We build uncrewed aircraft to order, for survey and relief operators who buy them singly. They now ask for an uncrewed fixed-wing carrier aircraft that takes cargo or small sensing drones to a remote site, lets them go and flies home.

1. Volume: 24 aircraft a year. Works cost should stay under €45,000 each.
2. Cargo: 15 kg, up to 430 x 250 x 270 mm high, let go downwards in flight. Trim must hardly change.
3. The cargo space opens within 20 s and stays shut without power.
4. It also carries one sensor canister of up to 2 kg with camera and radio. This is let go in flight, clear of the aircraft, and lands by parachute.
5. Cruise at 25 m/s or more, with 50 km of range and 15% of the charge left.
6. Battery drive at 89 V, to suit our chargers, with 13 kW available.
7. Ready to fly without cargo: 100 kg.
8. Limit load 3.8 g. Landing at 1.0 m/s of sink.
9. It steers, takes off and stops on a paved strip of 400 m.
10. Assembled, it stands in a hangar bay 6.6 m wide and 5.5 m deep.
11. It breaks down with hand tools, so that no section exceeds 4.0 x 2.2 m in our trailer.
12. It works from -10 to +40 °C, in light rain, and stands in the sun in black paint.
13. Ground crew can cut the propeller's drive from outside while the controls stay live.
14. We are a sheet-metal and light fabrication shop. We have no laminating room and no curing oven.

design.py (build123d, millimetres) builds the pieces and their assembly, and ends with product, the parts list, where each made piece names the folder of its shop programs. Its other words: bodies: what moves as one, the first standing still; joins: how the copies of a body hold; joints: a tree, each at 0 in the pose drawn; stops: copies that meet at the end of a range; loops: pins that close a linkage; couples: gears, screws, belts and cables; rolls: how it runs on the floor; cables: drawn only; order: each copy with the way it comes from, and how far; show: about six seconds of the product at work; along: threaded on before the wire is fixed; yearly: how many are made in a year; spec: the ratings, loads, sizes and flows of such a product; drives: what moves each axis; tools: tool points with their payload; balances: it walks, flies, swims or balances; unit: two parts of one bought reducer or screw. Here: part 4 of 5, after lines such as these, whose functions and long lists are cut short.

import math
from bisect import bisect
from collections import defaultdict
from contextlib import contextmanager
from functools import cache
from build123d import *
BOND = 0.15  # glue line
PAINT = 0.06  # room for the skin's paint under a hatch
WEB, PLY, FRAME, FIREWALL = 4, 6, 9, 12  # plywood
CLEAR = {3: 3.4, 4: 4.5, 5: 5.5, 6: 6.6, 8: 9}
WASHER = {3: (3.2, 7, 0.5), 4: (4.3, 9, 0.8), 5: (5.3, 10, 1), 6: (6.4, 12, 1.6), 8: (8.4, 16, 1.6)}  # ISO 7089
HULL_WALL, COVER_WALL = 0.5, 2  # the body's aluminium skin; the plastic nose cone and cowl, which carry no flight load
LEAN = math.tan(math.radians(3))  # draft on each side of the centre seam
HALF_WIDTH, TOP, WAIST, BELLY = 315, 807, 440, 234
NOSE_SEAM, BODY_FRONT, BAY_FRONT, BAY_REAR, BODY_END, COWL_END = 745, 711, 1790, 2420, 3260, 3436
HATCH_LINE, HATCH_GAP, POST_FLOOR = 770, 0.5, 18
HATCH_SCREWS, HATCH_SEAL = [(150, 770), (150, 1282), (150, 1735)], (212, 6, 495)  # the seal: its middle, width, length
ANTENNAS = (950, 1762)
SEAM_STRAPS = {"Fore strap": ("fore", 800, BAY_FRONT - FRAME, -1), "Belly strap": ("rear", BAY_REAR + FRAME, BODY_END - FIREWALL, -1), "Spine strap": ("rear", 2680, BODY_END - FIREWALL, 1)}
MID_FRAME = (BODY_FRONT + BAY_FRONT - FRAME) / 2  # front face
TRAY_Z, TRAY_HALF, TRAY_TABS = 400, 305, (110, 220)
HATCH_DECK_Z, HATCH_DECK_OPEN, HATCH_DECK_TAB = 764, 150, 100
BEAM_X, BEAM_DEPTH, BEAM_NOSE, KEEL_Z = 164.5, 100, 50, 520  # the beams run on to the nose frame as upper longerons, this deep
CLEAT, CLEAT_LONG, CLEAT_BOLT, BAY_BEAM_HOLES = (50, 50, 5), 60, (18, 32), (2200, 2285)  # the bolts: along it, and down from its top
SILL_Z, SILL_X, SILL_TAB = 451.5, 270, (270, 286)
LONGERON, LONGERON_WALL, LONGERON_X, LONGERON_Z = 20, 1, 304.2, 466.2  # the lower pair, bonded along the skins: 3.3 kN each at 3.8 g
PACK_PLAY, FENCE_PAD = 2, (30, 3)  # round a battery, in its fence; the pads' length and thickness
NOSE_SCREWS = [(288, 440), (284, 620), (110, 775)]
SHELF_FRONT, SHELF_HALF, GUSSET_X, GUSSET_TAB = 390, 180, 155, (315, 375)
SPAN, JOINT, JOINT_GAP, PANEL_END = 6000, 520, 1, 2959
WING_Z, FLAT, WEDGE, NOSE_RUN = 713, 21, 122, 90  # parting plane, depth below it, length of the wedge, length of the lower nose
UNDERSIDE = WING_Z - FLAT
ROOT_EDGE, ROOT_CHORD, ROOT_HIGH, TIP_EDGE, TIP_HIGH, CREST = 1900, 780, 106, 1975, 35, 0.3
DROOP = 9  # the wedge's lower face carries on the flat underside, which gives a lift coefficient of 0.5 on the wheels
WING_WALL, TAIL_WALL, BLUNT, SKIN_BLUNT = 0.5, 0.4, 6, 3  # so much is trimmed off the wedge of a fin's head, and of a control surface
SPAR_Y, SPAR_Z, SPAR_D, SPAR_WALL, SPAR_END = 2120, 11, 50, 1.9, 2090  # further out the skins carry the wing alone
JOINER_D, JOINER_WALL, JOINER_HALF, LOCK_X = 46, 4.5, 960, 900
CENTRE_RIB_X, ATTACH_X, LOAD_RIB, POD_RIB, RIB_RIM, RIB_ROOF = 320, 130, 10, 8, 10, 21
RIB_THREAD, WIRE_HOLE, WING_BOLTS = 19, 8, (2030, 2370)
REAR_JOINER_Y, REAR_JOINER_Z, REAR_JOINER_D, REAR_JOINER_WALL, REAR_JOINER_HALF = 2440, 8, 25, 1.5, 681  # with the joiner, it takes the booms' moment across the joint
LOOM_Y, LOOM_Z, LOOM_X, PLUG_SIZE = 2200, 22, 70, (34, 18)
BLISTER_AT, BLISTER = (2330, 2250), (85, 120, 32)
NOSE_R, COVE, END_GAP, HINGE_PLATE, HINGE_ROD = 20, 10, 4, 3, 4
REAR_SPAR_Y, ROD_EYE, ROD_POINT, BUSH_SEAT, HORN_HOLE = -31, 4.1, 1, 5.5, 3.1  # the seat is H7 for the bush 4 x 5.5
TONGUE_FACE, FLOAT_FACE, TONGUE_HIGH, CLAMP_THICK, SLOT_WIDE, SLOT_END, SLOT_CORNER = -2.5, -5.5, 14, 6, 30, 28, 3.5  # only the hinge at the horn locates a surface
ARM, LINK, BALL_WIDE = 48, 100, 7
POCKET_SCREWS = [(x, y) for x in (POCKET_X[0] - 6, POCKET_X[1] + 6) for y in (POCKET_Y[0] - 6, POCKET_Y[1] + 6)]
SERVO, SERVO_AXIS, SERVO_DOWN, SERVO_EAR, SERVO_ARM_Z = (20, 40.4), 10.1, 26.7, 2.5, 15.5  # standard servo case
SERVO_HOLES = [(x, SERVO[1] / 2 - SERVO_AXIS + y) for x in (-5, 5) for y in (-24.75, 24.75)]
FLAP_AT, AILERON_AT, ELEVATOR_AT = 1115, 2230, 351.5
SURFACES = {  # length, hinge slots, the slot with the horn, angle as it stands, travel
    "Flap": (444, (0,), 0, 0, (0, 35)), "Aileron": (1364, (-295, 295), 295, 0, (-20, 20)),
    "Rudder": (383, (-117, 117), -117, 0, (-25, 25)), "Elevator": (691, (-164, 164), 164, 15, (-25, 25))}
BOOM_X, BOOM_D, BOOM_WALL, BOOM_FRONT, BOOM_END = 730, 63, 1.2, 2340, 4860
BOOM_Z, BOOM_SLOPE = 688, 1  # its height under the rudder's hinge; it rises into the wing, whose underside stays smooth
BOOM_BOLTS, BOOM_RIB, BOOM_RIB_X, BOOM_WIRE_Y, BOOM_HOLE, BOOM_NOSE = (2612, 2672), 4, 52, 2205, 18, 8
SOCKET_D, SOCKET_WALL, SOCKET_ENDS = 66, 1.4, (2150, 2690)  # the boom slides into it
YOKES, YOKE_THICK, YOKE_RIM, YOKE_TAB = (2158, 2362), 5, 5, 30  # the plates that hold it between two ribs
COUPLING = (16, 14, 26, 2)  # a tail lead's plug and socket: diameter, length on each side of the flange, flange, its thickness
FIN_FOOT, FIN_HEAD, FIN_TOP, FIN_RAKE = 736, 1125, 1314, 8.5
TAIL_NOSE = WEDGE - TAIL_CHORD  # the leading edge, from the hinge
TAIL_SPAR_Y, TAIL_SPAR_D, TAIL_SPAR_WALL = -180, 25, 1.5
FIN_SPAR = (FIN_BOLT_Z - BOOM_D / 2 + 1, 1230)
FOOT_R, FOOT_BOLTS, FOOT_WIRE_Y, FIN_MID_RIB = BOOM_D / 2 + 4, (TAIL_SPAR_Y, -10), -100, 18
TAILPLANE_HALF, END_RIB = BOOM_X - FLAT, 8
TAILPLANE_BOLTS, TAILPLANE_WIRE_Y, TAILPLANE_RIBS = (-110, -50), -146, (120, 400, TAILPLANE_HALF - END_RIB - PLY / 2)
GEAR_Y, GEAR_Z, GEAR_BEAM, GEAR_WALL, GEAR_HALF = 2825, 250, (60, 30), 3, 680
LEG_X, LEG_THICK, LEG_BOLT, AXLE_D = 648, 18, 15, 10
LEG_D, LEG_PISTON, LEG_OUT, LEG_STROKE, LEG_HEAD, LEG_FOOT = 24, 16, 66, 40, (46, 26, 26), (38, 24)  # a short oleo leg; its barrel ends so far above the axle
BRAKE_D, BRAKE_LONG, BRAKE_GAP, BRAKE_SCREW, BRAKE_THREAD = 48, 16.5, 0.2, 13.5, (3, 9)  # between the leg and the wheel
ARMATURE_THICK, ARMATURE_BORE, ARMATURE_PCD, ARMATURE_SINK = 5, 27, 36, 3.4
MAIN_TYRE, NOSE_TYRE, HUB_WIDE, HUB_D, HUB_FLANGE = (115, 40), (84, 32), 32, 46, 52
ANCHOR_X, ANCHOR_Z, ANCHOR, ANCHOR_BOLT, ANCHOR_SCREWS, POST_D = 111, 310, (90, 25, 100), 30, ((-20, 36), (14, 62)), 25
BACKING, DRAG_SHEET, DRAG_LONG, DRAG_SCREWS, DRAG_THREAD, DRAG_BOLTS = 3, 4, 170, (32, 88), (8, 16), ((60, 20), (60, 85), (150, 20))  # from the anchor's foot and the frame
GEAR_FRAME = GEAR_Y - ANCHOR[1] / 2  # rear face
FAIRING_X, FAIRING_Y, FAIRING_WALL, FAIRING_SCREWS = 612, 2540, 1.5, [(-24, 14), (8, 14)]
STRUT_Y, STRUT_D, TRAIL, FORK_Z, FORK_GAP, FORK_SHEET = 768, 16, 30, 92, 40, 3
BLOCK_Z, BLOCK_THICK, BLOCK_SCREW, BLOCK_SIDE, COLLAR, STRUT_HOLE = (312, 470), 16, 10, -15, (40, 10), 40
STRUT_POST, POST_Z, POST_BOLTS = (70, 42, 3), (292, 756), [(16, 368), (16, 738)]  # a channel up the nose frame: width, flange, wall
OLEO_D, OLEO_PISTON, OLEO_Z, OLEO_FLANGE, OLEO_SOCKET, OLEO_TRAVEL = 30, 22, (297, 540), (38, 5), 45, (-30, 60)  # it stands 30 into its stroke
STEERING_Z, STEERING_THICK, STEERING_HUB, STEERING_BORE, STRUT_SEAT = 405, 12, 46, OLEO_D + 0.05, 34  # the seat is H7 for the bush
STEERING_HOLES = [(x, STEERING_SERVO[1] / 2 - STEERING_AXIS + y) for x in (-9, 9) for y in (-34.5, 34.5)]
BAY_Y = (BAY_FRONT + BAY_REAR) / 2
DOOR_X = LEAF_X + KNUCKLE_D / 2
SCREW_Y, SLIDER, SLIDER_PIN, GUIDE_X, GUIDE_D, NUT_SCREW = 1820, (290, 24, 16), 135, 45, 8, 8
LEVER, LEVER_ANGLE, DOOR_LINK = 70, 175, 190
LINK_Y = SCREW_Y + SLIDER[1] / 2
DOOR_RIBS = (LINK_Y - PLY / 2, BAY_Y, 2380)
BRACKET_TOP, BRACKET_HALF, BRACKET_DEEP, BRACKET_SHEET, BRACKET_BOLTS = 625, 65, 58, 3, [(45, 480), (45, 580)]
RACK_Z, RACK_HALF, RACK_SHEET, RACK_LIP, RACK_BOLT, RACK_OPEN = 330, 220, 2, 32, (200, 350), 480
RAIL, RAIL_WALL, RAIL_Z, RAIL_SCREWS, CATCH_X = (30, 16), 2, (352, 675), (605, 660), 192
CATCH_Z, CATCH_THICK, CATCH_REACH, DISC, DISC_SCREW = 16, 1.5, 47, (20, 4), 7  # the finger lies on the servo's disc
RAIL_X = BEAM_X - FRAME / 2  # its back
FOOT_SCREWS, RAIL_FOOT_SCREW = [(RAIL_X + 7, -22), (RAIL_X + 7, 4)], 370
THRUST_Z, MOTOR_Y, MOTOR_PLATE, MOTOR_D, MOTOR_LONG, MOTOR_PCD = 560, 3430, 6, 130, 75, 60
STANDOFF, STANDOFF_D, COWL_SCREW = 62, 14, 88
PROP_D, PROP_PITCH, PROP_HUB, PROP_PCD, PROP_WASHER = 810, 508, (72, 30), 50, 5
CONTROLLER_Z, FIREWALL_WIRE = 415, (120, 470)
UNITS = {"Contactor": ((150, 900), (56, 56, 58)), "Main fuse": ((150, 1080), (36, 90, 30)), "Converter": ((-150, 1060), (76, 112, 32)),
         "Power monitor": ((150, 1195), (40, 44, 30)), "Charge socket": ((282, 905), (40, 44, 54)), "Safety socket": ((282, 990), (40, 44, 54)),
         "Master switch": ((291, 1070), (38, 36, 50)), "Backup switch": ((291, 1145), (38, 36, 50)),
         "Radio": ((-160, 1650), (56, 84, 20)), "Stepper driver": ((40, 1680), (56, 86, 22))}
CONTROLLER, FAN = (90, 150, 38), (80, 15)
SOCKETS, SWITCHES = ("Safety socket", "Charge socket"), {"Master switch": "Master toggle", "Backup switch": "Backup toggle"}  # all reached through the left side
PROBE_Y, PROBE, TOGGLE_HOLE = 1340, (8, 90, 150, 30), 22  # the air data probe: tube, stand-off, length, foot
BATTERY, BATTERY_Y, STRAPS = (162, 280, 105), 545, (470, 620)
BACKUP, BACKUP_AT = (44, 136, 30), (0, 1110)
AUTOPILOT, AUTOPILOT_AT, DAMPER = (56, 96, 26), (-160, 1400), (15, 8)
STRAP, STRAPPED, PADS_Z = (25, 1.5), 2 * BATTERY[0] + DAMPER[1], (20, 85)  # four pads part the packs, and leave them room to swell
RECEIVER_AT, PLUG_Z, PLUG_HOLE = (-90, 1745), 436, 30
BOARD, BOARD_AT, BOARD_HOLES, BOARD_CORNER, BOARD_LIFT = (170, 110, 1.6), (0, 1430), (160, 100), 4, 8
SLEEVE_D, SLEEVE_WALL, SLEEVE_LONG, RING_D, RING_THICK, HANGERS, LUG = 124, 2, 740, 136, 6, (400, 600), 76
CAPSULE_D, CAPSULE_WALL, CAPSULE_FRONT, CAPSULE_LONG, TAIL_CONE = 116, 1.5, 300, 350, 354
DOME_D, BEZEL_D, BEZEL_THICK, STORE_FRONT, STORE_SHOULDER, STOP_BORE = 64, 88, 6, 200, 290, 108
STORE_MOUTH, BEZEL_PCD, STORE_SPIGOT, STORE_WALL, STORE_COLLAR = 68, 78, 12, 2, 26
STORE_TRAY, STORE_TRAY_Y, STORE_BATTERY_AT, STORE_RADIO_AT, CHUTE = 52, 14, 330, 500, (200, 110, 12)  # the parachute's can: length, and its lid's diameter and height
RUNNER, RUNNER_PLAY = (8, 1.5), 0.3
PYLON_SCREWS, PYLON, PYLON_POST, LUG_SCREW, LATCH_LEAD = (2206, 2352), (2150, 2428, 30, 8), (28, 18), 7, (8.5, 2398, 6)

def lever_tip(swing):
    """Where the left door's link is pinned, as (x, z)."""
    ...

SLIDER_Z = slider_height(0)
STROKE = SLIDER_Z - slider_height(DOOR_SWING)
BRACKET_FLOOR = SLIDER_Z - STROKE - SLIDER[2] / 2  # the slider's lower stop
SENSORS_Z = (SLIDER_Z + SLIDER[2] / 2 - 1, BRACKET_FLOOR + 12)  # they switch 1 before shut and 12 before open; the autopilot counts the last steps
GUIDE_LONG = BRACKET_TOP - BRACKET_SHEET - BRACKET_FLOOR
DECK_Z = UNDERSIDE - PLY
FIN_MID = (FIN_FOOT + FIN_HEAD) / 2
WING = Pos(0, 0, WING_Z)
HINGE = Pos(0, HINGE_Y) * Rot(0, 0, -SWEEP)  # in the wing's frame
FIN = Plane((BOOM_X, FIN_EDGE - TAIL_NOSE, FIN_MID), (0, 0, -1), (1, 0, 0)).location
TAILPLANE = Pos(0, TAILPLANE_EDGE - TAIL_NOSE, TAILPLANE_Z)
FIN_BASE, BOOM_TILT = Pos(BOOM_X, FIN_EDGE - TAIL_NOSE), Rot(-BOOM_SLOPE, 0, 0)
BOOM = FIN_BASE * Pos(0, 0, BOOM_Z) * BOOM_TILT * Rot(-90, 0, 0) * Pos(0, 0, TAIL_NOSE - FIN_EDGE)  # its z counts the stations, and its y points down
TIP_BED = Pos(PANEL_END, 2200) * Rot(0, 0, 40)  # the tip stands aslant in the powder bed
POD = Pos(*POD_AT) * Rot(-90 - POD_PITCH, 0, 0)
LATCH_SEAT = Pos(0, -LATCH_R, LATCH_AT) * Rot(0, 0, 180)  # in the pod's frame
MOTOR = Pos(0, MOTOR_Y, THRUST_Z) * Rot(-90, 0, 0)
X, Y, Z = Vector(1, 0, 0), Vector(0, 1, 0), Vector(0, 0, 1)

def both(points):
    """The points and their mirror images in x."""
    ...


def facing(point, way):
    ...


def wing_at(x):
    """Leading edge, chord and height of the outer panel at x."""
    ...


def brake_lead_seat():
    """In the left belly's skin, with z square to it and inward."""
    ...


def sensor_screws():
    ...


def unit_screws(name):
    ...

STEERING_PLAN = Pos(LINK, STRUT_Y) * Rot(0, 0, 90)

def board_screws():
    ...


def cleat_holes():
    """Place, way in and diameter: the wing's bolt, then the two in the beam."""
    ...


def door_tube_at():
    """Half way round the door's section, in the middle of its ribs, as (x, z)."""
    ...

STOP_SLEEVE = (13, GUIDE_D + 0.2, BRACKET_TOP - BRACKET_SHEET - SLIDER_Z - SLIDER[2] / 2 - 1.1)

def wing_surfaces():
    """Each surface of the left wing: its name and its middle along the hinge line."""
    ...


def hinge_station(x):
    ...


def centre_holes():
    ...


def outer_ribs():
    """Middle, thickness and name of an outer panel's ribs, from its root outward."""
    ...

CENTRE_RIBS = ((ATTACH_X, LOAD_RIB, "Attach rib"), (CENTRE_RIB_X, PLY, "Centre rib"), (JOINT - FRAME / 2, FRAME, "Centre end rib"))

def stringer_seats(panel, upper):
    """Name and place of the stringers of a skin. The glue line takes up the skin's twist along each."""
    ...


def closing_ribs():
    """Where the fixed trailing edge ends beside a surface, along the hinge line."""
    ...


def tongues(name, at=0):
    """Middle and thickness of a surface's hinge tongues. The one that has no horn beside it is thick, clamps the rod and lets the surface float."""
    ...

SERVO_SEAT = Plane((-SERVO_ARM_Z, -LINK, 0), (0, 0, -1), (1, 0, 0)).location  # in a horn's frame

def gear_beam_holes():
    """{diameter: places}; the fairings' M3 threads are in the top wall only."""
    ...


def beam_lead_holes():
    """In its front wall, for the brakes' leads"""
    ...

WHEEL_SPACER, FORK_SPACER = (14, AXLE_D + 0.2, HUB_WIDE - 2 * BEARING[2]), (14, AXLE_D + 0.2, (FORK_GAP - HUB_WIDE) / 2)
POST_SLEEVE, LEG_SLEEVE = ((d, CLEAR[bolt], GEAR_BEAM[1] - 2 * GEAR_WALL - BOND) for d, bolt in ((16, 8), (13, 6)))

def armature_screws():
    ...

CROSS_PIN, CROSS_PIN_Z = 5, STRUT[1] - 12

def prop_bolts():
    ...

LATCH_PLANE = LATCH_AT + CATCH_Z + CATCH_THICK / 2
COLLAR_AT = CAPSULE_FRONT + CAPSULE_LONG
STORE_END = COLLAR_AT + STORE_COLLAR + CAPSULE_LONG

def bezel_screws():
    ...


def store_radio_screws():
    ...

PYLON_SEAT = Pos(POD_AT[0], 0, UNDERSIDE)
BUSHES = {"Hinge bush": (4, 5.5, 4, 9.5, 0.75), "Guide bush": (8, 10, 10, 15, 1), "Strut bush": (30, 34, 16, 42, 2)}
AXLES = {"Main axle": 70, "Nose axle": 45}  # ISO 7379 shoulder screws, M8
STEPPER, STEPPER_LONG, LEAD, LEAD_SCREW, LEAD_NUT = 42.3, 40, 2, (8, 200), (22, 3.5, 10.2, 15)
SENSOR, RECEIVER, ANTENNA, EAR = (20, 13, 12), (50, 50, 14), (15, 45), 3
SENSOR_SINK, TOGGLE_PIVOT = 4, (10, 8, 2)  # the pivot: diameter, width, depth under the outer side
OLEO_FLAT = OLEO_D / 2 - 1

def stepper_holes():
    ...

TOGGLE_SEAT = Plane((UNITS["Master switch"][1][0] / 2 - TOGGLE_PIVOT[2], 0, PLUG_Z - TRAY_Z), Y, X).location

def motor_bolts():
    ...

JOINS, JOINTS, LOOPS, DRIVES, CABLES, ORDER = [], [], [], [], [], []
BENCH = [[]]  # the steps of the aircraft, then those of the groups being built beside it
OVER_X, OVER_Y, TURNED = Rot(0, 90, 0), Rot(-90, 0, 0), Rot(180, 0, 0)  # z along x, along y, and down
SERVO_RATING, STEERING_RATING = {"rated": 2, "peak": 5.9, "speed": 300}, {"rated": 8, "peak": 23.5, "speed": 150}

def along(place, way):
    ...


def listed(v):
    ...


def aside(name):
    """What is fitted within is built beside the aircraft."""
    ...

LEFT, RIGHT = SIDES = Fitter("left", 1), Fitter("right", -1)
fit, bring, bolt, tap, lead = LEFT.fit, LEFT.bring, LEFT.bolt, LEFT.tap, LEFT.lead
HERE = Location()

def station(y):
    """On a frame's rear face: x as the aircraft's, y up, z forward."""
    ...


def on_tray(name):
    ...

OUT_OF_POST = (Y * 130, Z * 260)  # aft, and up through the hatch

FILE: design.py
def fit_strut_block(name, z, turn, way, travel, then=()):
    with aside(name):
        bearing = fit("Strut block", Pos(0, STRUT_Y, z))
        fit("Strut bush", Pos(0, STRUT_Y, z) * turn * Pos(0, 0, BLOCK_THICK / 2), Z, 18, press=bearing)
    bring(name, way, travel, then)
    bolt(6, 12, [facing((side * STRUT_POST[0] / 2, STRUT_Y + BLOCK_SIDE, z), X * side) for side in (1, -1)], washer=False)


def fit_fence(name, place, wide, long, ends, sides, board):
    """With foam pads across its ends and along its sides, which take up the packs' play."""
    frame = fit(name, place, Z, 60, glue=board)
    for turn in (Rot(0, 0, 0), Rot(0, 0, 180)):
        for seat in [*(Pos(x, long / 2 + PACK_PLAY) for x in ends), *(Pos(wide / 2 + PACK_PLAY, y) * Rot(0, 0, -90) for y in sides)]:
            fit("Fence pad", place * turn * seat, Z, 60, glue=frame)


def fit_skeleton():
    """The plywood frames and what runs between them, from the nose back. Gives the copies that skins are bonded to."""
    nose = fit("Nose frame", station(BODY_FRONT + FRAME))
    fit("Strut post", Pos(0, BODY_FRONT + FRAME), Y, 20, glue=nose)
    bolt(6, 25, [station(BODY_FRONT) * Pos(*p) for p in both(POST_BOLTS)], FRAME + STRUT_POST[2], large="head")
    fit_strut_block("lower block", BLOCK_Z[0], TURNED, Y, 50)
    bolt(6, 25, [station(BODY_FRONT) * Pos(way * BLOCK_SCREW, BLOCK_Z[0]) for way in (1, -1)], large="head")
    gussets = [side.fit("Shelf gusset", Pos(GUSSET_X, 0), -Y, 20, glue=nose) for side in SIDES]
    shelf = fit("Battery shelf", Pos(0, 0, TRAY_Z - PLY), -Y, 330, glue=[nose, *gussets])
    fit_fence("Battery fence", Pos(0, BATTERY_Y, TRAY_Z), STRAPPED, BATTERY[1], [way * (STRAPPED - BATTERY[0]) / 2 for way in (1, -1)], [0], shelf)
    frames, decks = [nose], []
    for end, name, y in (("Front", "Mid frame", MID_FRAME + FRAME), ("Rear", "Bay front frame", BAY_FRONT)):
        floors = [fit(f"{end} tray", Pos(0, 0, TRAY_Z - PLY), Y, 90, glue=frames[-1]), fit(f"{end} hatch deck", Pos(0, 0, HATCH_DECK_Z - PLY), Y, 20, glue=frames[-1])]
        decks.append(floors[1])
        for p in both([p for p in HATCH_SCREWS if (p[1] > MID_FRAME) == (end == "Rear")]):
            fit("Tee nut", Pos(*p, HATCH_DECK_Z - PLY) * TURNED, Z, 10, press=decks[-1])  # its prongs, which bite into the wood, are left off
        beams = [side.fit("Bay beam", Pos(BEAM_X, 0), -Z, 70, glue=[*frames, *decks]) for side in SIDES if end == "Rear"]
        frames.append(fit(name, station(y), -Z, BAY_REAR - BAY_FRONT + 20 if beams else 20, glue=floors + beams))
    sills = [side.fit("Sill", Pos(0, 0, SILL_Z), Y, 20, even="z", glue=frames[-1]) for side in SIDES]
    frames.append(fit("Bay rear frame", station(BAY_REAR + FRAME), -Z, 20, glue=beams + sills))
    for keel, name, y in (("Front keel", "Gear frame", GEAR_FRAME), ("Rear keel", "Firewall", BODY_END)):
        keels = [side.fit(keel, Pos(BEAM_X, 0), Y, 20, glue=frames[-1]) for side in SIDES]
        frames.append(fit(name, station(y), -Z, 20, glue=keels))
    return frames, beams, sills, keels


def fit_gear_mounts():
    for side, keel in zip(SIDES, KEELS):
        inner = Pos(RAIL_X - DRAG_SHEET, GEAR_FRAME, ANCHOR_Z) * Plane.YZ.location
        side.fit("Drag plate", inner * Pos(0, 0, DRAG_SHEET / 2), -Z, 20, even="z", glue=keel)
        side.bolt(6, 25, [inner * Pos(*p) * TURNED for p in DRAG_BOLTS], DRAG_SHEET + FRAME, large="nut")
        side.fit("Gear anchor", station(GEAR_Y) * Pos(ANCHOR_X, ANCHOR_Z), -X, 30, even="z", glue="Gear frame-1")
        side.bolt(8, 16, [inner * Pos(ANCHOR[1] / 2, z, DRAG_SHEET) for z in DRAG_SCREWS], washer=False)
        backing = station(GEAR_FRAME - FRAME) * Pos(ANCHOR_X, ANCHOR_Z)
        side.fit("Backing plate", backing * Pos(0, 0, BACKING / 2), Z, 10, even="z", glue="Gear frame-1")
        side.bolt(8, 35, [backing * Pos(*p, BACKING) for p in ANCHOR_SCREWS], washer=False)


SENSOR_Y = BAY_FRONT + BRACKET_SHEET + SENSOR[1] / 2
STEPPER_SEAT = Pos(0, SCREW_Y, BRACKET_TOP) * TURNED


def fit_door_drive():
    slider_top = Pos(0, SCREW_Y, SLIDER_Z + SLIDER[2] / 2)
    fit("Drive bracket", Plane((0, BAY_FRONT, BRACKET_FLOOR + GUIDE_LONG / 2), Z, Y).location, Z, 70)
    bolt(5, 25, [station(BAY_FRONT - FRAME) * Pos(*p) for p in both(BRACKET_BOLTS)], FRAME + BRACKET_SHEET, large="head")
    for z in SENSORS_Z:
        fit("Door sensor", Pos(0, SENSOR_Y, z - SENSOR[2] / 2), Y, 60)
    tap(19, [facing((x, SENSOR_Y + SENSOR[1] / 2 - SENSOR_SINK, z), Y) for x, z in sensor_screws()], (Y * 80, Z * 400))
    with aside("slider"):
        slider = fit("Slider", Pos(0, SCREW_Y, SLIDER_Z), body="doors")
        for side in SIDES:
            side.fit("Guide bush", slider_top * Pos(GUIDE_X, 0), Z, 12, "doors", press=slider)
        rods = [side.fit("Guide rod", Pos(GUIDE_X, SCREW_Y, BRACKET_FLOOR), -Z, GUIDE_LONG) for side in SIDES]
        for side, rod in zip(SIDES, rods):
            side.fit("Stop sleeve", Pos(GUIDE_X, SCREW_Y, BRACKET_FLOOR + GUIDE_LONG - STOP_SLEEVE[2]), Z, 14, glue=rod)
    bring("slider", Y, 50)
    for end in (Pos(0, SCREW_Y, BRACKET_TOP), Pos(0, SCREW_Y, BRACKET_FLOOR - BRACKET_SHEET) * TURNED):
        bolt(4, 10, [end * Pos(way * GUIDE_X, 0) for way in (1, -1)], washer=False)
    motor = fit("Stepper", STEPPER_SEAT, -Z, LEAD_SCREW[1] + 10)
    screw = fit("Lead screw", STEPPER_SEAT, body="lead screw")
    nut = fit("Lead nut", slider_top, body="doors")
    bolt(3, 6, [STEPPER_SEAT * Pos(x, y, BRACKET_SHEET) for x, y in stepper_holes()], washer=False, then=(-Z * 50,))
    for side in SIDES:
        side.fit("Locknut M3", slider_top * Pos(NUT_SCREW, 0, LEAD_NUT[1]) * Rot(0, 0, 90), X, 20, "doors")
    bolt(3, 25, [slider_top * Pos(way * NUT_SCREW, 0, -SLIDER[2]) * TURNED for way in (1, -1)], body="doors", washer=False)
    JOINTS.append({"name": "doors", "type": "slide", "on": "airframe", "moves": "doors", "at": listed(slider_top.position), "axis": [0, 0, -1], "range": [0, round(STROKE, 1)]})
    LEFT.hinge("lead screw", STEPPER_SEAT, -Z)
    DRIVES.append({"joint": "doors", "by": [motor, screw], "rated": 200, "peak": 250, "speed": 10})
    return [screw, nut]


CATCH_SEAT = Pos(CATCH_X, BAY_Y, RACK_Z + RACK_SHEET) * Rot(0, 0, 180)
CATCH_SWING = 60


def fit_rack():
    with aside("rack"):
        fit("Rack", Pos(0, BAY_Y, RACK_Z) * Rot(0, 0, 90))
        for side in SIDES:
            unit = side.servo("* catch", CATCH_SEAT, 0, 40, ("Catch servo", "Catch disc"), RACK_SHEET)
            side.fit("Catch", CATCH_SEAT * Pos(0, 0, CATCH_Z), Z, 20, "* catch", "y")
            side.bolt(3, 5, [CATCH_SEAT * Pos(way * DISC_SCREW, 0, CATCH_Z + CATCH_THICK) for way in (1, -1)], body="* catch", washer=False)
            DRIVES.append({"joint": side.named("* catch"), "by": unit, **SERVO_RATING})
            side.hinge("* catch", CATCH_SEAT, -Z, range=[0, CATCH_SWING])
            side.fit("Rail foot *", Pos(0, BAY_Y, RACK_Z + RACK_SHEET), -Y, 30)
            side.tap(9.5, [Pos(x, BAY_Y + y, RACK_Z) * TURNED for x, y in FOOT_SCREWS])
    bring("rack", -Z, 200)
    for face in (station(BAY_FRONT - FRAME), station(BAY_REAR + FRAME) * Rot(0, 180, 0)):
        bolt(5, 25, [face * Pos(*p) for p in both([RACK_BOLT])], FRAME + RACK_SHEET, large="head")
    for side in SIDES:
        side.fit("Rail", Pos(RAIL_X, BAY_Y) * Rot(0, 0, 90), Y, 30)
        side.tap(9.5, [facing((RAIL_X - RAIL_WALL, BAY_Y, RAIL_FOOT_SCREW), -X)])
        side.bolt(4, 20, [facing((RAIL_X - RAIL_WALL, BAY_Y, z), -X) for z in RAIL_SCREWS], RAIL_WALL + FRAME, name="Button screw", large="nut")


STEERING_SEAT = Pos(0, 0, TRAY_Z) * STEERING_PLAN
CONTROLLER_SEAT = Plane((0, BODY_END, CONTROLLER_Z), Z, Y).location
BOARD_SEAT = Pos(*BOARD_AT, TRAY_Z + BOARD_LIFT)


def strap(name, place, packs, body=None):
    fit(name, place, Z, body=body, tie=packs)
    BENCH[-1][-1] = {"put": BENCH[-1][-1]["put"], "in_place": "tied"}


def fit_equipment():
    for name in UNITS:
        case = fit(name, on_tray(name), Z, 80)
        if name in SWITCHES:
            pivot = on_tray(name) * TOGGLE_SEAT
            LEFT.hinge(name.lower(), pivot, X, range=[0, 30], holds_by=[fit(SWITCHES[name], pivot, body=name.lower()), case])
        tap(9.5, [Pos(*p, TRAY_Z + EAR) for p in unit_screws(name)])
    fit_fence("Backup fence", Pos(*BACKUP_AT, TRAY_Z), *BACKUP[:2], [0], [-40, 40], "Front tray-1")
    strap("Backup strap", Pos(*BACKUP_AT, TRAY_Z), fit("Backup battery", Pos(*BACKUP_AT, TRAY_Z), Z, 60))
    pads = [fit("Damper", Pos(AUTOPILOT_AT[0] + x, AUTOPILOT_AT[1] + way * y, TRAY_Z), Z, 20, glue="Rear tray-1") for x, y in both([(18, 38)]) for way in (1, -1)]
    fit("Autopilot", Pos(*AUTOPILOT_AT, TRAY_Z + DAMPER[1]), Z, 60, glue=pads)
    fit("Satellite receiver", Pos(*RECEIVER_AT, HATCH_DECK_Z), Z, 50, glue="Rear hatch deck-1")
    for p in board_screws():
        fit("Board spacer", Pos(*p, TRAY_Z), Z, 20)
    fit("Power board", BOARD_SEAT, Z, 60)
    tap(16, [Pos(*p, TRAY_Z + BOARD_LIFT + BOARD[2]) for p in board_screws()])
    fit("Motor controller", CONTROLLER_SEAT, Z, 50)
    tap(13, [CONTROLLER_SEAT * Pos(0, way * (CONTROLLER[1] / 2 + 6), EAR) for way in (1, -1)])
    for x, y in standoffs():
        fit("Motor standoff", MOTOR * Pos(x, y, BODY_END - MOTOR_Y), Z, 20)
    bolt(6, 30, [MOTOR * Pos(x, y, BODY_END - FIREWALL - MOTOR_Y) * TURNED for x, y in standoffs()], large="head")
    return LEFT.servo("steering arm", STEERING_SEAT, 0, 50, ("Steering servo", "Steering output"), holes=STEERING_HOLES)


def standoffs():
    return both([(STANDOFF, way * STANDOFF) for way in (1, -1)])


def fit_seam_straps(frames):
    return [fit(name, HERE, Z * SEAM_STRAPS[name][3], 20, glue=ends) for name, ends in zip(SEAM_STRAPS, (frames[2:3], frames[5:], frames[5:]))]


def fit_shells(side, frames, sill, keel, straps):
    pin = Pos(DOOR_X, BAY_Y, WAIST)
    longeron = side.fit("Longeron", Pos(LONGERON_X, 0, LONGERON_Z), X, 30, glue=[*frames[:4], sill])
    side.fit("Fore shell *", HERE, X, 330, glue=[*frames[:3], longeron, straps[0], "Front hatch deck-1", "Rear hatch deck-1"])
    rear = side.fit("Rear shell *", HERE, X, 330, glue=[*frames[3:], keel, *straps[1:]])
    side.fit("Lead grommet", brake_lead_seat(), -Z, 20, snap=rear)
    fixed = side.fit("Fixed leaf", pin, X, 20, even="y", glue=sill)
    leaf = side.fit("Door leaf", pin, body="* door", even="y")
    with aside(side.named("* door")):
        door = side.fit("Door *", HERE, body="* door")
        ribs = [side.fit(name, Pos(0, y), Z - X, 100, "* door", "y", glue=door) for name, y in zip(("Door lever", "Door rib", "Door rib"), DOOR_RIBS)]
        side.fit("Door tube", Pos(door_tube_at()[0], 0, door_tube_at()[1]) * OVER_Y, Z, BAY_REAR - BAY_FRONT, "* door", glue=ribs)
    side.bring("* door", X / 4 - Z, 260)
    JOINS.append([door, leaf, "glue"])
    side.hinge("* door", pin, -Y)
    tip = Vector(lever_tip(0)[0], LINK_Y + BALL_WIDE / 2, lever_tip(0)[1])
    side.link("Door link", Plane(tip, Y, Y.cross(tip - Vector(SLIDER_PIN, tip.Y, SLIDER_Z))).location, DOOR_LINK, "doors", "* door", ((20, PLY), (16, 0)), (Y * 70, -X * 190), (Z * 70, X * 120))
    strips = [side.fit(name, Pos(0, y), X, 60, even="y", glue=frame) for name, y, frame in (("Front landing", BAY_FRONT + PLY / 2, frames[2]), ("Rear landing", BAY_REAR - PLY / 2, frames[3]))]
    side.fit("Bay side *", HERE, X, 100, glue=[fixed, *strips, longeron, "Wing deck-1"])


def fit_left_side():
    fit("Air scoop", HERE, X, 50, glue="Rear shell left-1")
    fit("Air data probe", Pos(HALF_WIDTH + PAINT, PROBE_Y, WAIST) * OVER_X, Z, 15, glue="Fore shell left-1")
    fit("Locknut M6", facing((HALF_WIDTH - HULL_WALL, PROBE_Y, WAIST), -X), Z, 12, then=(-X * 200,))


def fit_wheel(side, name, tyre, axle, carrier, braked=False):
    """Hub, tyre and bearings, built aside; axle: the wheel's middle, with z along it."""
    with aside(side.named(name)):
        hub = side.fit("Wheel hub", axle, body=name)
        side.fit("Wheel spacer", axle * Pos(0, 0, -WHEEL_SPACER[2] / 2), Z, HUB_WIDE, carrier)
        for end in (axle, axle * TURNED):
            seat = end * Pos(0, 0, WHEEL_SPACER[2] / 2)
            side.fit("Bearing outer ring", seat, Z, 10, name, press=hub)
            side.fit("Bearing inner ring", seat, body=carrier)
        rubber = side.fit(tyre, axle, Z, 50, name, glue=hub)
        if braked:
            back = axle * Pos(0, 0, -HUB_WIDE / 2)
            side.fit("Brake armature", back, -Z, 10, name)
            side.bolt(3, 8, [back * Pos(x, y, ARMATURE_SINK - ARMATURE_THICK) * TURNED for x, y in armature_screws()], body=name, washer=False)
    side.hinge(name, axle, Z * side.hand, carrier)
    return [side.named(name), rubber]


def fit_axle(side, name, head, grip, body=None):
    side.fit(name, head, Z, AXLES[name] + 15, body)
    side.fit("Washer M8", head * Pos(0, 0, -grip) * TURNED, Z, 15, body)
    side.fit("Locknut M8", head * Pos(0, 0, -grip - WASHER[8][2]) * TURNED, Z, 15, body)


def fit_main_gear():
    top, wheels = GEAR_Z + GEAR_BEAM[1] / 2, []
    with aside("main gear"):
        beam = fit("Gear beam", Pos(0, GEAR_Y, GEAR_Z))
        for side in SIDES:
            for name, d in (("Post sleeve", 8), ("Leg sleeve", 6)):
                for x, y in sorted(p for p in gear_beam_holes()[CLEAR[d]] if p[0] > 0):
                    side.fit(name, Pos(x, GEAR_Y + y, GEAR_Z - POST_SLEEVE[2] / 2), X, GEAR_HALF + 10 - x, glue=beam)
            side.fit("Beam grommet", Pos(0, GEAR_Y + GEAR_WALL / 2, GEAR_Z) * facing(beam_lead_holes()[0], Y), -Z, 20, snap=beam)
            leg = Pos(LEG_X, GEAR_Y, MAIN_TYRE[0] / 2) * Plane.YZ.location
            hub, body = leg * Pos(0, 0, LEG_THICK / 2 + BRAKE_LONG + HUB_WIDE / 2), side.named("* leg")
            oleo = [side.fit("Main leg", leg, -Y, 20), side.fit("Main piston", leg, body=body)]
            side.bolt(6, 50, [Pos(LEG_X, GEAR_Y + way * LEG_BOLT, top) for way in (1, -1)])
            JOINTS.append({"name": body, "type": "slide", "on": "airframe", "moves": body, "at": listed(side.vector((leg * Pos(0, 1.5 * LEG_OUT)).position)), "axis": [0, 0, 1],
                           "range": [0, LEG_STROKE], "holds_by": oleo})
            side.fit("Brake magnet", leg * Pos(0, 0, LEG_THICK / 2), Z, 20, body)
            side.bolt(3, 25, [leg * Pos(way * BRAKE_SCREW, 0, -LEG_THICK / 2) * TURNED for way in (1, -1)], body=body, washer=False)
            wheels.append(fit_wheel(side, "* wheel", "Main tyre", hub, body, True))
            side.bring("* wheel", X, 50)
            side.fit("Fork spacer", hub * Pos(0, 0, HUB_WIDE / 2), Z, 15, body)
            fit_axle(side, "Main axle", hub * Pos(0, 0, HUB_WIDE / 2 + FORK_SPACER[2]), FORK_SPACER[2] + HUB_WIDE + BRAKE_LONG + LEG_THICK, body)
            for name, way in (("Fairing nose *", -1), ("Fairing tail *", 1)):
                side.fit(name, Pos(FAIRING_X, FAIRING_Y), Y * way, 60)
                side.bolt(3, 8, [Pos(FAIRING_X + x, GEAR_Y + way * y, top + 4) for x, y in FAIRING_SCREWS], washer=False)
    for x, _ in gear_beam_holes()[CLEAR[8]]:
        fit("Gear post", Pos(x, GEAR_Y, top), -Z, 60)
    bring("main gear", -Z, 100)
    bolt(8, 90, [Pos(x, GEAR_Y, top - GEAR_BEAM[1]) * TURNED for x, _ in gear_beam_holes()[CLEAR[8]]])
    return wheels


def fit_nose_gear(unit):
    axis, hub, leg = Pos(0, STRUT_Y), Pos(0, STRUT_Y + TRAIL, NOSE_TYRE[0] / 2) * OVER_X, "nose leg"
    with aside("nose gear"):
        strut = fit("Nose strut", axis, body=leg)
        crown = fit("Fork crown", axis * Pos(0, 0, FORK_Z), -Z, 10, leg, weld=strut)  # TIG, as the legs
        for side in SIDES:
            side.fit("Fork leg", Pos(hub.position + X * (FORK_GAP + FORK_SHEET) / 2) * Plane.YZ.location, Z, 10, leg, "z", weld=crown)
        oleo = [fit("Oleo barrel", axis, Z, OLEO_SOCKET + 5, "steering"), fit("Oleo piston", axis, body=leg)]
        fit("Cross pin", axis * Pos(-10, 0, CROSS_PIN_Z) * OVER_X, Z, 25, leg, press=strut)
        wheel = fit_wheel(LEFT, "nose wheel", "Nose tyre", hub, leg)
        bring("nose wheel", -Z, 100)
        for end in (hub, hub * TURNED):
            fit("Fork spacer", end * Pos(0, 0, HUB_WIDE / 2), X, 60, leg)
        fit_axle(LEFT, "Nose axle", hub * Pos(0, 0, FORK_GAP / 2 + FORK_SHEET), FORK_GAP + 2 * FORK_SHEET, leg)
    bring("nose gear", -Z, 330)
    middle = axis * Pos(0, 0, STEERING_Z + STEERING_THICK / 2)
    fit("Steering arm", middle * Rot(0, 0, -90), Z, OLEO_Z[1] - STEERING_Z + 5, "steering", then=OUT_OF_POST)
    fit("Steering screw", middle * facing((-OLEO_FLAT - 10, 0, 0), -X), Z, 12, "steering")
    fit_strut_block("upper block", BLOCK_Z[1], HERE, Z, OLEO_Z[1] - BLOCK_Z[1] + 15, OUT_OF_POST)
    bolt(6, 12, [station(BODY_FRONT + FRAME) * Pos(way * BLOCK_SCREW, BLOCK_Z[1]) for way in (1, -1)], washer=False)
    # The barrel's flange takes the landing load; the collar, on retaining compound, only keeps the leg from dropping.
    fit("Thrust collar", axis * Pos(0, 0, BLOCK_Z[1] + BLOCK_THICK / 2 + BUSHES["Strut bush"][4] + 0.2), Z, 65, "steering", then=OUT_OF_POST, glue=oleo[0])
    LEFT.hinge("steering", axis * Pos(0, 0, sum(BLOCK_Z) / 2), Z, range=[-30, 30])
    JOINTS.append({"name": leg, "type": "slide", "on": "steering", "moves": leg, "at": [0, STRUT_Y, OLEO_Z[0] + OLEO_SOCKET], "axis": [0, 0, 1], "range": list(OLEO_TRAVEL), "holds_by": oleo})
    LEFT.pushrod("steering", STEERING_SEAT * SERVO_SEAT.inverse(), unit, grip=0, name="Steering link", rating=STEERING_RATING)
    return wheel


def fit_surface(side, name, middle):
    """A control surface, built aside and slid onto its tongues; middle: its hinge's frame. Its ribs go in at the ends and through the hinge slots;
    a second rib beside the horn shuts that tongue in."""
    long, hinges, horn, angle, travel = SURFACES[name]
    on_wing = name in dict(wing_surfaces())
    body, place = "* " + name.lower(), middle * Rot(-angle - DROOP * on_wing, 0, 0)
    ribs = [*((way * (long - HINGE_PLATE) / 2, way, X * way, 10) for way in (1, -1)), *((x, -1, -Y, WEDGE) for x in hinges), (horn + 2 * TONGUE_FACE - HINGE_PLATE, 1, -Y, WEDGE)]
    with aside(side.named(body)):
        skin = side.fit(f"{name} skin", place, body=body)
        for k, (x, flange, way, far) in enumerate(ribs, 1):
            with aside(side.named(f"{body} rib {k}")):
                rib = side.fit(("Wing horn" if on_wing else "Horn") if x == horn else "Surface rib", place * Pos(x, 0), body=body, glue=skin)
                side.fit("Hinge bush", place * Pos(x + flange * HINGE_PLATE / 2, 0) * Rot(0, 90 * flange, 0), Z, 4, body, press=rib)
            side.bring(f"{body} rib {k}", along(place, way), far)
    side.bring(body, along(middle, Y), WEDGE + 2 * NOSE_R if on_wing else 2 * NOSE_R)
    side.hinge(body, middle, -X, range=[limit - angle for limit in travel])


def horn_of(name, middle):
    return middle * Pos(SURFACES[name][2], 0)


def fit_actuator(side, name, middle):
    body, horn, angle = "* " + name.lower(), horn_of(name, middle), SURFACES[name][3]
    with aside(side.named(body + " servo")):
        side.fit("Servo hatch *", horn)
        unit = side.servo(body + " arm", horn * SERVO_SEAT, -angle, 0)
    side.bring(body + " servo", along(horn, -Z), 40)
    side.tap(13, [horn * Pos(x, y, -FLAT - 2) * TURNED for x, y in POCKET_SCREWS])
    side.pushrod(body, horn, unit, angle)


def fit_tongues(side, name, middle, spar):
    for x, thick in tongues(name):
        side.fit("Clamp tongue" if thick == CLAMP_THICK else "Hinge tongue", middle * Pos(x, 0), -Y, 48, glue=spar)


def clamp_rod(side, name, middle):
    """With this screw loose and the link off, the rod draws out and the surface comes away."""
    for x, thick in tongues(name):
        if thick == CLAMP_THICK:
            side.fit("Set screw", middle * Pos(x, 0, -HINGE_ROD / 2 - 5) * TURNED, Z, 25)


def fit_doubler(side, name, middle, wall, skin):
    side.fit("Pocket doubler", horn_of(name, middle) * Pos(0, 0, wall + BOND / 3 + PLY / 2 - FLAT), Z, 30, even="z", glue=skin)


SPAR_LINE = WING * Pos(0, SPAR_Y, SPAR_Z) * Plane.YZ.location
PLUG_LINE = WING * Pos(0, LOOM_Y, LOOM_Z) * Plane.YZ.location


def fit_wing_deck():
    for side in SIDES:
        for y in WING_BOLTS:
            seat = Plane((RAIL_X, y, DECK_Z), -X, -Y).location
            side.fit("Wing cleat", seat, X + Y, 30, even="z")
            side.bolt(6, 25, [seat * facing(Vector(at) + way * CLEAT[2], way) for at, way, _ in cleat_holes()[1:]], CLEAT[2] + FRAME, then=(-X * 60, Z * 200), large="nut")
    fit("Wing deck", Pos(0, 0, DECK_Z), Z, 130, glue=[*BEAMS, *FRAMES[2:4]])


def fit_stringers(side, panel, upper, skin):
    for name, seat in stringer_seats(panel, upper):
        side.fit(name, WING * seat, Z, 130, glue=skin)


def fit_edge_ribs(side, stations, skin):
    return [side.fit("Edge rib", WING * Pos(x, hinge_station(x)), Z, 80, glue=skin) for x in stations]

def fit_centre_wing():
    with aside("centre wing"):
        joiner, ribs = fit("Joiner", SPAR_LINE), []
        for side in SIDES:
            for x, _, name in CENTRE_RIBS:
                ribs.append(side.fit(name, WING * Pos(x, 0), X, JOINER_HALF + 20 - x, glue=joiner))
            side.fit("Wing plug", PLUG_LINE * Pos(0, 0, JOINT), -Z, 25, glue=ribs[-1])
        rear_line, hinge = WING * Pos(0, REAR_JOINER_Y, REAR_JOINER_Z) * Plane.YZ.location, WING * Pos(0, ROOT_EDGE + ROOT_CHORD - WEDGE)
        second = fit("Rear joiner", rear_line, Z, REAR_JOINER_HALF + JOINT + 10, glue=ribs)
        for side in SIDES:
            side.fit("Joiner nose", SPAR_LINE * Pos(0, 0, JOINER_HALF), Z, 15, glue=joiner)
            side.fit("Rear joiner nose", rear_line * Pos(0, 0, REAR_JOINER_HALF), Z, 15, glue=second)
        edges = [fit("Centre nose strip", WING * Pos(0, ROOT_EDGE + WING_WALL), -Y, 20, glue=ribs), fit("Centre rear spar", hinge * Pos(0, REAR_SPAR_Y), Y, 20, glue=ribs)]
        with aside("centre lower skin"):
            lower = fit("Centre lower skin", WING, glue=[*ribs, *edges])
            fit_stringers(LEFT, "centre", False, lower)
        bring("centre lower skin", -Z, 40)
        tails = [rib for side in SIDES for rib in fit_edge_ribs(side, (ATTACH_X, CENTRE_RIB_X, JOINT - WEB / 2), lower)]
        with aside("centre upper skin"):
            upper = fit("Centre upper skin", WING, glue=[lower, *ribs, *edges, *tails])
            fit_stringers(LEFT, "centre", True, upper)
        bring("centre upper skin", Z, 130)
        for side in SIDES:
            side.fit("Cuff *", HERE, -Y, 100, glue=upper)
    bring("centre wing", Z, 130)
    bolt(6, 30, [Pos(x, y, DECK_Z - CLEAT[2]) * TURNED for x, y in centre_holes()[CLEAR[6]]])


def fit_panel(side):
    line, root = WING * HINGE, JOINT + JOINT_GAP
    surfaces = [(name, line * Pos(at, 0)) for name, at in wing_surfaces()]
    stations, ends = outer_ribs(), closing_ribs()
    nose = WING * Pos((root + PANEL_END) / 2, wing_at((root + PANEL_END) / 2)[0] + WING_WALL) * Rot(0, 0, math.degrees(math.atan2(TIP_EDGE - ROOT_EDGE, PANEL_END - JOINT)))
    with aside(side.named("* wing")):  # on a flat table, with the spar on the joiner's gauge and its lock hole down
        spar = side.fit("Spar", SPAR_LINE)
        ribs, yokes = [], []
        for x, _, name in stations:
            ribs.append(side.fit(name, WING * Pos(x, 0), X, max(SPAR_END - x, 0) + 20, glue=[spar] * (x < SPAR_END) + yokes * (name == "Outer boom rib")))
            if name == "Boom rib":
                yokes = [side.fit("Boom yoke", BOOM * Pos(0, 0, y), X, 20, glue=ribs[-1]) for y in YOKES]
        side.fit("Wing socket", PLUG_LINE * Pos(0, 0, root), Z, 15, glue=ribs[0])
        stub, rear = (side.fit(name, line * Pos(0, REAR_SPAR_Y), Y, 20, even="y", glue=held) for name, held in (("Root rear spar", ribs[:2]), ("Wing rear spar", ribs[2:])))
        socket = side.fit("Boom socket", BOOM, Z, SOCKET_ENDS[1] - SOCKET_ENDS[0], glue=yokes)
        side.fit("Short grommet", BOOM * facing((0, -SOCKET_D / 2 - 1, BOOM_WIRE_Y), Y), -Z, 60, glue=socket)
        for name, middle in surfaces:
            fit_tongues(side, name, middle, rear)
        closers = [side.fit("Closing rib", line * Pos(x, 0), Y, 20, glue=rear) for x in ends]
        strip = side.fit("Wing nose strip", nose, -Y, 20, glue=ribs)
        with aside(side.named("* lower skin")):
            lower = side.fit("Lower skin *", WING, glue=[stub, rear, strip, *ribs, *closers])
            fit_stringers(side, "outer", False, lower)
            for name, middle in surfaces:
                fit_doubler(side, name, middle, WING_WALL, lower)
        side.bring("* lower skin", -Z, 60)
        beside = [BOOM_X + way * (SOCKET_D + WEB + 1) / 2 for way in (1, -1)]
        tails = fit_edge_ribs(side, (root + WEB / 2, *beside), lower)
        with aside(side.named("* upper skin")):  # a bead of sealant closes its slot round the socket
            fit_stringers(side, "outer", True, side.fit("Upper skin *", WING, glue=[lower, stub, rear, strip, *ribs, *closers, *tails]))
        side.bring("* upper skin", Z, 130)
        for name, middle in surfaces:
            fit_surface(side, name, middle)
        side.fit("Wing tip *", WING * TIP_BED, along(TIP_BED.inverse(), X), 20, glue=ribs[-1])
        side.fit("Wing hinge rod", line * Plane.YZ.location, Z, 2200)
        clamp_rod(side, *surfaces[1])
        side.fit("Antenna blister", Pos(*BLISTER_AT, UNDERSIDE), -Z, 30, glue=lower)
        for name, middle in surfaces:
            fit_actuator(side, name, middle)
    side.bring("* wing", X, JOINER_HALF - JOINT + 35)
    side.bolt(5, 10, [Pos(LOCK_X, SPAR_Y, WING_Z + SPAR_Z - SPAR_D / 2) * TURNED], washer=False)


TAIL_STRIP, RUDDER_HORN = Pos(0, TAIL_NOSE + TAIL_WALL), horn_of("Rudder", FIN)
SPLITTER_SEAT = RUDDER_HORN * Pos(75, FOOT_WIRE_Y, TAIL_WALL + BOND - FLAT)  # within reach of the servo's pocket


def fit_boom(side):
    """Two cross bolts, which work in shear, keep it in its socket and set the fin upright."""
    front = BOOM * Pos(0, 0, BOOM_FRONT) * TURNED
    with aside(side.named("* boom")):
        boom = side.fit("Boom", BOOM)
        nose = side.fit("Boom nose", front, Z, 15, glue=boom)
        side.fit("Tail coupling", front * Pos(0, 0, BOOM_NOSE), Z, 20, glue=nose)
        side.fit("Fin foot", FIN_BASE * Pos(0, 0, BOOM_Z), along(BOOM_TILT, Y), 310)
        side.fit("Short grommet", BOOM * facing((0, 5 - BOOM_D / 2, FIN_BASE.position.Y + FOOT_WIRE_Y), -Y), Z, 25, glue=boom)
    side.bring("* boom", along(BOOM, Z), SOCKET_ENDS[1] - BOOM_FRONT + 30)
    side.bolt(6, 80, [BOOM * Pos(SOCKET_D / 2, 0, y) * OVER_X for y in BOOM_BOLTS], SOCKET_D)


def fit_fin(side):
    reach = (FIN_HEAD - FIN_FOOT - PLY) / 2
    with aside(side.named("* fin")):
        spar = side.fit("Fin spar", FIN_BASE * Pos(0, TAIL_SPAR_Y))
        ribs = [side.fit("Tail rib", FIN * Pos(x, 0), -X, FIN_SPAR[1] - FIN_MID + x + 10, glue=spar) for x in (reach, FIN_MID_RIB, -reach)]
        rear = side.fit("Fin rear spar", FIN * Pos(0, REAR_SPAR_Y), Y, 20, even="y", glue=ribs)
        fit_tongues(side, "Rudder", FIN, rear)
        strip = side.fit("Fin nose strip", FIN * TAIL_STRIP, -Y, 20, glue=ribs)
        side.fit("Tail coupling", FIN_BASE * Pos(0, FOOT_WIRE_Y, FIN_FOOT + PLY), Z, 20, glue=ribs[0])
        inner = side.fit("Fin inner skin *", FIN, -Z, 30, glue=[rear, strip, *ribs])
        fit_doubler(side, "Rudder", FIN, TAIL_WALL, inner)
        side.fit("Tail splitter", SPLITTER_SEAT, Z, 30, glue=inner)
        side.fit("Fin outer skin", FIN, Z, 30, glue=[rear, strip, *ribs])
        side.fit("Fin head *", FIN_BASE * Pos(0, 0, FIN_HEAD), Z, 120, glue=[spar, ribs[-1]])
        fit_surface(side, "Rudder", FIN)
        side.fit("Rudder hinge rod", FIN * Plane.YZ.location, -Z, 600)
        clamp_rod(side, "Rudder", FIN)
        fit_actuator(side, "Rudder", FIN)
    side.bring("* fin", Z, 90)
    side.bolt(6, 90, [BOOM * Pos(FOOT_R - 1, 0, FIN_BASE.position.Y + y) * OVER_X for y in FOOT_BOLTS], 2 * FOOT_R - 2)


ELEVATOR = TAILPLANE * Pos(ELEVATOR_AT, 0)


def fit_tailplane():
    with aside("tailplane"):
        spar = fit("Tailplane spar", TAILPLANE * Pos(0, TAIL_SPAR_Y) * Plane.YZ.location)
        ribs = [side.fit("Tail rib", TAILPLANE * Pos(x, 0), X, TAILPLANE_HALF + 10 - x, glue=spar) for side in SIDES for x in TAILPLANE_RIBS]
        rear = fit("Tailplane rear spar", TAILPLANE * Pos(0, REAR_SPAR_Y), Y, 20, glue=ribs)
        fit("Hinge tongue", TAILPLANE, -Y, 48, glue=rear)
        strip = fit("Tailplane nose strip", TAILPLANE * TAIL_STRIP, -Y, 20, glue=ribs)
        for side, rib in zip(SIDES, ribs[2::3]):
            fit_tongues(side, "Elevator", ELEVATOR, rear)
            side.fit("Tail coupling", TAILPLANE * Pos(TAILPLANE_HALF - COUPLING[1], TAILPLANE_WIRE_Y) * Rot(0, -90, 0), Z, 20, glue=rib)
        lower = fit("Tailplane lower skin", TAILPLANE, -Z, 30, glue=[rear, strip, *ribs])
        for side in SIDES:
            fit_doubler(side, "Elevator", ELEVATOR, TAIL_WALL, lower)
        fit("Tailplane upper skin", TAILPLANE, Z, 30, glue=[rear, strip, *ribs])
        for side, rib in zip(SIDES, ribs[2::3]):
            side.fit("Tailplane end rib", TAILPLANE * Pos(TAILPLANE_HALF - END_RIB / 2, 0), X, 15, glue=[spar, rib])
            fit_surface(side, "Elevator", ELEVATOR)
        fit("Elevator hinge rod", TAILPLANE * Plane.YZ.location, Z, 2 * TAILPLANE_HALF + 10)
        for side in SIDES:
            clamp_rod(side, "Elevator", ELEVATOR)
            fit_actuator(side, "Elevator", ELEVATOR)
    bring("tailplane", Z, 200)
    for side in SIDES:
        side.bolt(5, 50, [TAILPLANE * Pos(BOOM_X + FLAT, y) * OVER_X for y in TAILPLANE_BOLTS])


def fit_motor():
    with aside("motor"):
        fit("Motor plate", MOTOR)
        motor = [fit("Motor stator", MOTOR, Z, 10), fit("Motor rotor", MOTOR, body="propeller")]
        bolt(6, 16, [MOTOR * Pos(x, y, -MOTOR_PLATE) * TURNED for x, y in motor_bolts()], washer=False)
    bring("motor", Y, 30)
    bolt(6, 20, [MOTOR * Pos(*p) for p in standoffs()], washer=False)
    fit("Cowl spigot", station(BODY_END + PLY), -Z, 300, glue=FRAMES[-1])
    with aside("cowl"):
        fit("Cowl ring", HERE, -Y, 200, glue=fit("Cowl", HERE))
    bring("cowl", Y, 290)
    bolt(4, 12, [MOTOR * Rot(0, 0, turn) * Pos(COWL_SCREW, 0, COWL_END - MOTOR_Y) for turn in range(0, 360, 90)], large="head")
    LEFT.hinge("propeller", MOTOR * Pos(0, 0, MOTOR_LONG / 2), Z)
    DRIVES.append({"joint": "propeller", "by": motor, "rated": 16, "peak": 24, "speed": 28800})


def fit_nose():
    seat = Pos((STRAPPED - BATTERY[0]) / 2, BATTERY_Y, TRAY_Z)
    packs = [fit("Battery", seat, Z, 120)]
    for y in STRAPS:
        for z in PADS_Z:
            fit("Damper", facing((DAMPER[1] / 2, y, TRAY_Z + z), -X), Z, 20, glue=packs[0])
    packs.append(RIGHT.fit("Battery", seat, Z, 120))
    for y in STRAPS:
        strap("Battery strap", Pos(0, y, TRAY_Z), packs)
    with aside("nose"):
        ring = fit("Nose ring", station(BODY_FRONT))
        for p in both(NOSE_SCREWS):
            fit("Tee nut", station(BODY_FRONT - FRAME) * Pos(*p), Z, 10, press=ring)
        RIGHT.fit("Nose *", HERE, X, 330, glue=[ring, LEFT.fit("Nose *", HERE, X, 330, glue=ring)])
    bring("nose", -Y, 400)
    for side in SIDES:
        for x, z in NOSE_SCREWS:
            side.bolt(5, 20, [Pos(x, BODY_FRONT + FRAME, z) * OVER_Y], then=(Y * 100, X * (100 - x)), large="head")


def fit_hatch():
    for side in SIDES:
        for front, deck in ((NOSE_SEAM + 5, "Front hatch deck-1"), (MID_FRAME + FRAME + 15, "Rear hatch deck-1")):
            side.fit("Hatch seal", Pos(HATCH_SEAL[0], front + HATCH_SEAL[2] / 2, HATCH_DECK_Z), Z, 60, even="y", glue=deck)
    with aside("hatch"):
        hatch = fit("Hatch", HERE)
        for side in SIDES:
            for p in HATCH_SCREWS:
                side.fit("Hatch post", Pos(*p, HATCH_DECK_Z), -Z, 30, even="y", glue=hatch)
        for y in ANTENNAS:
            fit("Antenna", Pos(0, y, TOP), Z, 15)
        for y in ANTENNAS:
            fit("Locknut M6", Pos(0, y, TOP - HULL_WALL - 6 * LEAN) * TURNED, Z, 12)
    bring("hatch", Z, 60)
    bolt(5, 25, [Pos(*p, HATCH_DECK_Z + POST_FLOOR) for p in both(HATCH_SCREWS)], washer=False)


STORE_DECK = POD * Pos(0, STORE_TRAY_Y) * Rot(90, 0, 0)  # the top of the store's tray, with y along the pod
STORE_TRAVEL = SLEEVE_LONG - STORE_SHOULDER


def in_pod(z):
    return POD * Pos(0, 0, z)


def fit_store():
    """The sensor canister. Gives its nose and its collar."""
    body, bezel_seat = "store", in_pod(STORE_FRONT)
    with aside("store tray"):
        tray = fit("Store tray", STORE_DECK * Pos(0, 0, -PLY), body=body)
        fit("Store radio", STORE_DECK * Pos(0, STORE_RADIO_AT), Z, 30, body)
        for p in store_radio_screws():
            fit("Tapping screw 2.9x9.5", STORE_DECK * Pos(*p, EAR), Z, 12, body)
        pack = STORE_DECK * Pos(0, STORE_BATTERY_AT)
        strap("Backup strap", pack, [fit("Store battery", pack, Z, 40, body), tray], body)
        bezel = fit("Store bezel", bezel_seat, -Z, 10, body, glue=tray)
        fit("Pod dome", bezel_seat * Pos(0, 0, -BEZEL_THICK) * TURNED, Z, 10, body, glue=bezel)
    with aside(body):
        collar = fit("Store collar", in_pod(COLLAR_AT), body=body)
        front, rear = (fit("Pod capsule", in_pod(z), Z * way, 15, body, glue=collar) for z, way in ((CAPSULE_FRONT, -1), (COLLAR_AT + STORE_COLLAR, 1)))
        nose = fit("Store nose", bezel_seat, -Z, 15, body, glue=front)
        can = fit("Parachute", in_pod(STORE_END + 0.5), Z, CHUTE[0] + 5, body, glue=rear)
        fit("Pod tail", in_pod(STORE_END + 0.5), Z, 15, body, glue=can)
        bring("store tray", along(POD, -Z), LATCH_PLANE - STORE_FRONT + 20)
        for p in bezel_screws():
            fit("Tapping screw 2.9x16", bezel_seat * Pos(*p, -BEZEL_THICK) * TURNED, Z, 50, body)
    return nose, collar


def fit_pod():
    """The store lies loose on the tube's runners, and only the latch holds it. Once that opens, ram air (5 N at cruise) and the tube's slope
    push it out aft against 3 N of friction."""
    with aside("pylon"):
        fit("Pylon", PYLON_SEAT)
        seat, body = POD * LATCH_SEAT, "pod latch"
        servo = [fit("Catch servo", seat, Z, 40), fit("Catch disc", seat * Rot(0, 0, -90), body=body)]
        tap(9.5, [seat * Pos(x, y, SERVO_EAR) for x, y in SERVO_HOLES])
        latch = fit("Pod latch", seat * Pos(0, 0, CATCH_Z) * Rot(0, 0, -90), Z, 20, body)
        bolt(3, 5, [seat * Pos(0, way * DISC_SCREW, CATCH_Z + CATCH_THICK) for way in (1, -1)], body=body, washer=False)
    bring("pylon", -Z, 20)
    bolt(5, 25, [PYLON_SEAT * Pos(0, y, -PYLON[3]) * TURNED for y in PYLON_SCREWS], large="head")
    LEFT.hinge(body, seat, Z, range=[0, CATCH_SWING])
    DRIVES.append({"joint": body, "by": servo, **SERVO_RATING})
    with aside("pod"):
        sleeve = fit("Pod sleeve", POD)
        stop = fit("Pod stop", in_pod(STORE_SHOULDER - RING_THICK), -Z, STORE_SHOULDER + 5, glue=sleeve)
        for turn in range(45, 360, 90):
            fit("Pod runner", in_pod(STORE_SHOULDER) * Rot(0, 0, turn) * Pos(0, CAPSULE_D / 2 + RUNNER_PLAY), Z, STORE_TRAVEL + 5, glue=sleeve)
        for name, z in (*(("Pod hanger", z) for z in HANGERS), ("Pod rim", SLEEVE_LONG - RING_THICK)):
            fit(name, in_pod(z), Z, SLEEVE_LONG + 10 - z, glue=sleeve)
        fit("Pod rim", POD, -Z, 10, glue=sleeve)
        nose, collar = fit_store()
        bring("store", along(POD, Z), SLEEVE_LONG - STORE_FRONT + DOME_D)
    bring("pod", along(POD, Y), 100)
    tap(16, [POD * Pos(way * LUG_SCREW, -LUG, z) * TURNED for z in HANGERS for way in (1, -1)])
    JOINTS.append({"name": "store", "type": "slide", "on": "airframe", "moves": "store", **LEFT.pivot(in_pod(STORE_SHOULDER + STORE_TRAVEL / 2), Z), "range": [0, STORE_TRAVEL],
                   "comes_out": True, "after": {body: CATCH_SWING}, "holds_by": [latch, collar]})
    return {"joint": "store", "at": 0, "between": [nose, stop]}


def fit_propeller():
    hub = MOTOR * Pos(0, 0, MOTOR_LONG)
    fit("Propeller", hub, Z, 40, "propeller")
    fit("Prop washer", hub * Pos(0, 0, PROP_HUB[1]), Z, 10, "propeller")
    bolt(5, 45, [hub * Pos(x, y, PROP_HUB[1] + PROP_WASHER) for x, y in prop_bolts()], body="propeller", washer=False)
    for name, plug in zip(SOCKETS, ("Safety plug", "Charge cap")):
        fit(plug, on_tray(name) * facing((UNITS[name][1][0] / 2, 0, PLUG_Z - TRAY_Z), X), Z, 40, press=name + "-1")


FRAMES, BEAMS, SILLS, KEELS = fit_skeleton()
fit_gear_mounts()
LEAD_SCREW_PAIR = fit_door_drive()
fit_rack()
fit_wing_deck()
NOSE_WHEEL = fit_nose_gear(fit_equipment())
SEAM_COPIES = fit_seam_straps(FRAMES)
for fitter, its_sill, its_keel in zip(SIDES, SILLS, KEELS):
    fit_shells(fitter, FRAMES, its_sill, its_keel, SEAM_COPIES)
fit_left_side()
WHEELS = [*fit_main_gear(), NOSE_WHEEL]
fit_centre_wing()
for fitter in SIDES:
    fit_panel(fitter)
    fit_boom(fitter)
    fit_fin(fitter)
fit_tailplane()
fit_motor()
fit_nose()
fit_hatch()
STORE_STOP = fit_pod()
fit_propeller()
ORDER += BENCH[0]


# ======== Wiring
# A loom is drawn as one round cable. Its plugs, the 150 of slack at each coupling and under the hatch, and the ties that lace it to frames and ribs are left off

PORTS = {"converter": (-58, -46), "backup": (-24, -46), "autopilot": (38, -45), "controller": (77, -20), "right wing": (-56, 40), "radio": (-21, 40), "right catch": (-7, 40),
         "left catch": (-7, 27), "steering": (7, 33), "stepper": (21, 40), "fan": (21, 27), "contactor": (35, 40), "left wing": (56, 40),
         "brakes": (77, 8), "auxiliary": (52, -30)}  # on the power board
LOOM_RUN, POWER_RUN, LOW_RUN = (112, 655), (212, 560), (CATCH_X, 298)  # x and z of the runs through the frames


def port(name, lift=0):
    return BOARD_SEAT.position + Vector(*PORTS[name], BOARD[2] + lift)


def terminal(name, x, y, lift=0):
    """On top of a unit, in shares of its half width and half length."""
    (u, v), (wide, long, high) = UNITS[name]
    return Vector(u + x * wide / 2, v + y * long / 2, TRAY_Z + high + lift)


def stud(name, end, lift=0):
    return terminal(name, 0, end * (1 - 22 / UNITS[name][1][1]), 10 + lift)


def jumper(d, colour, start, end, level):
    """Up from one terminal, across at that height, and down to the other."""
    start, end = Vector(start), Vector(end)
    lead(d, colour, start, (start.X, start.Y, level), (end.X, end.Y, level), end)


def run_aft(drop):
    """Down the left side, from the mid frame to the motor controller's bay; so far under the plus lead, and laced to it."""
    (x, z), (wx, wz) = POWER_RUN, FIREWALL_WIRE
    return [(x, y, level - drop) for x, y, level in ((x, 1420, z), (x, GEAR_FRAME + 40, z), (x - 12, 3050, wz + 12), (wx, 3140, wz + 12), (wx, BODY_END + CONTROLLER[2] / 2, wz + 12))]
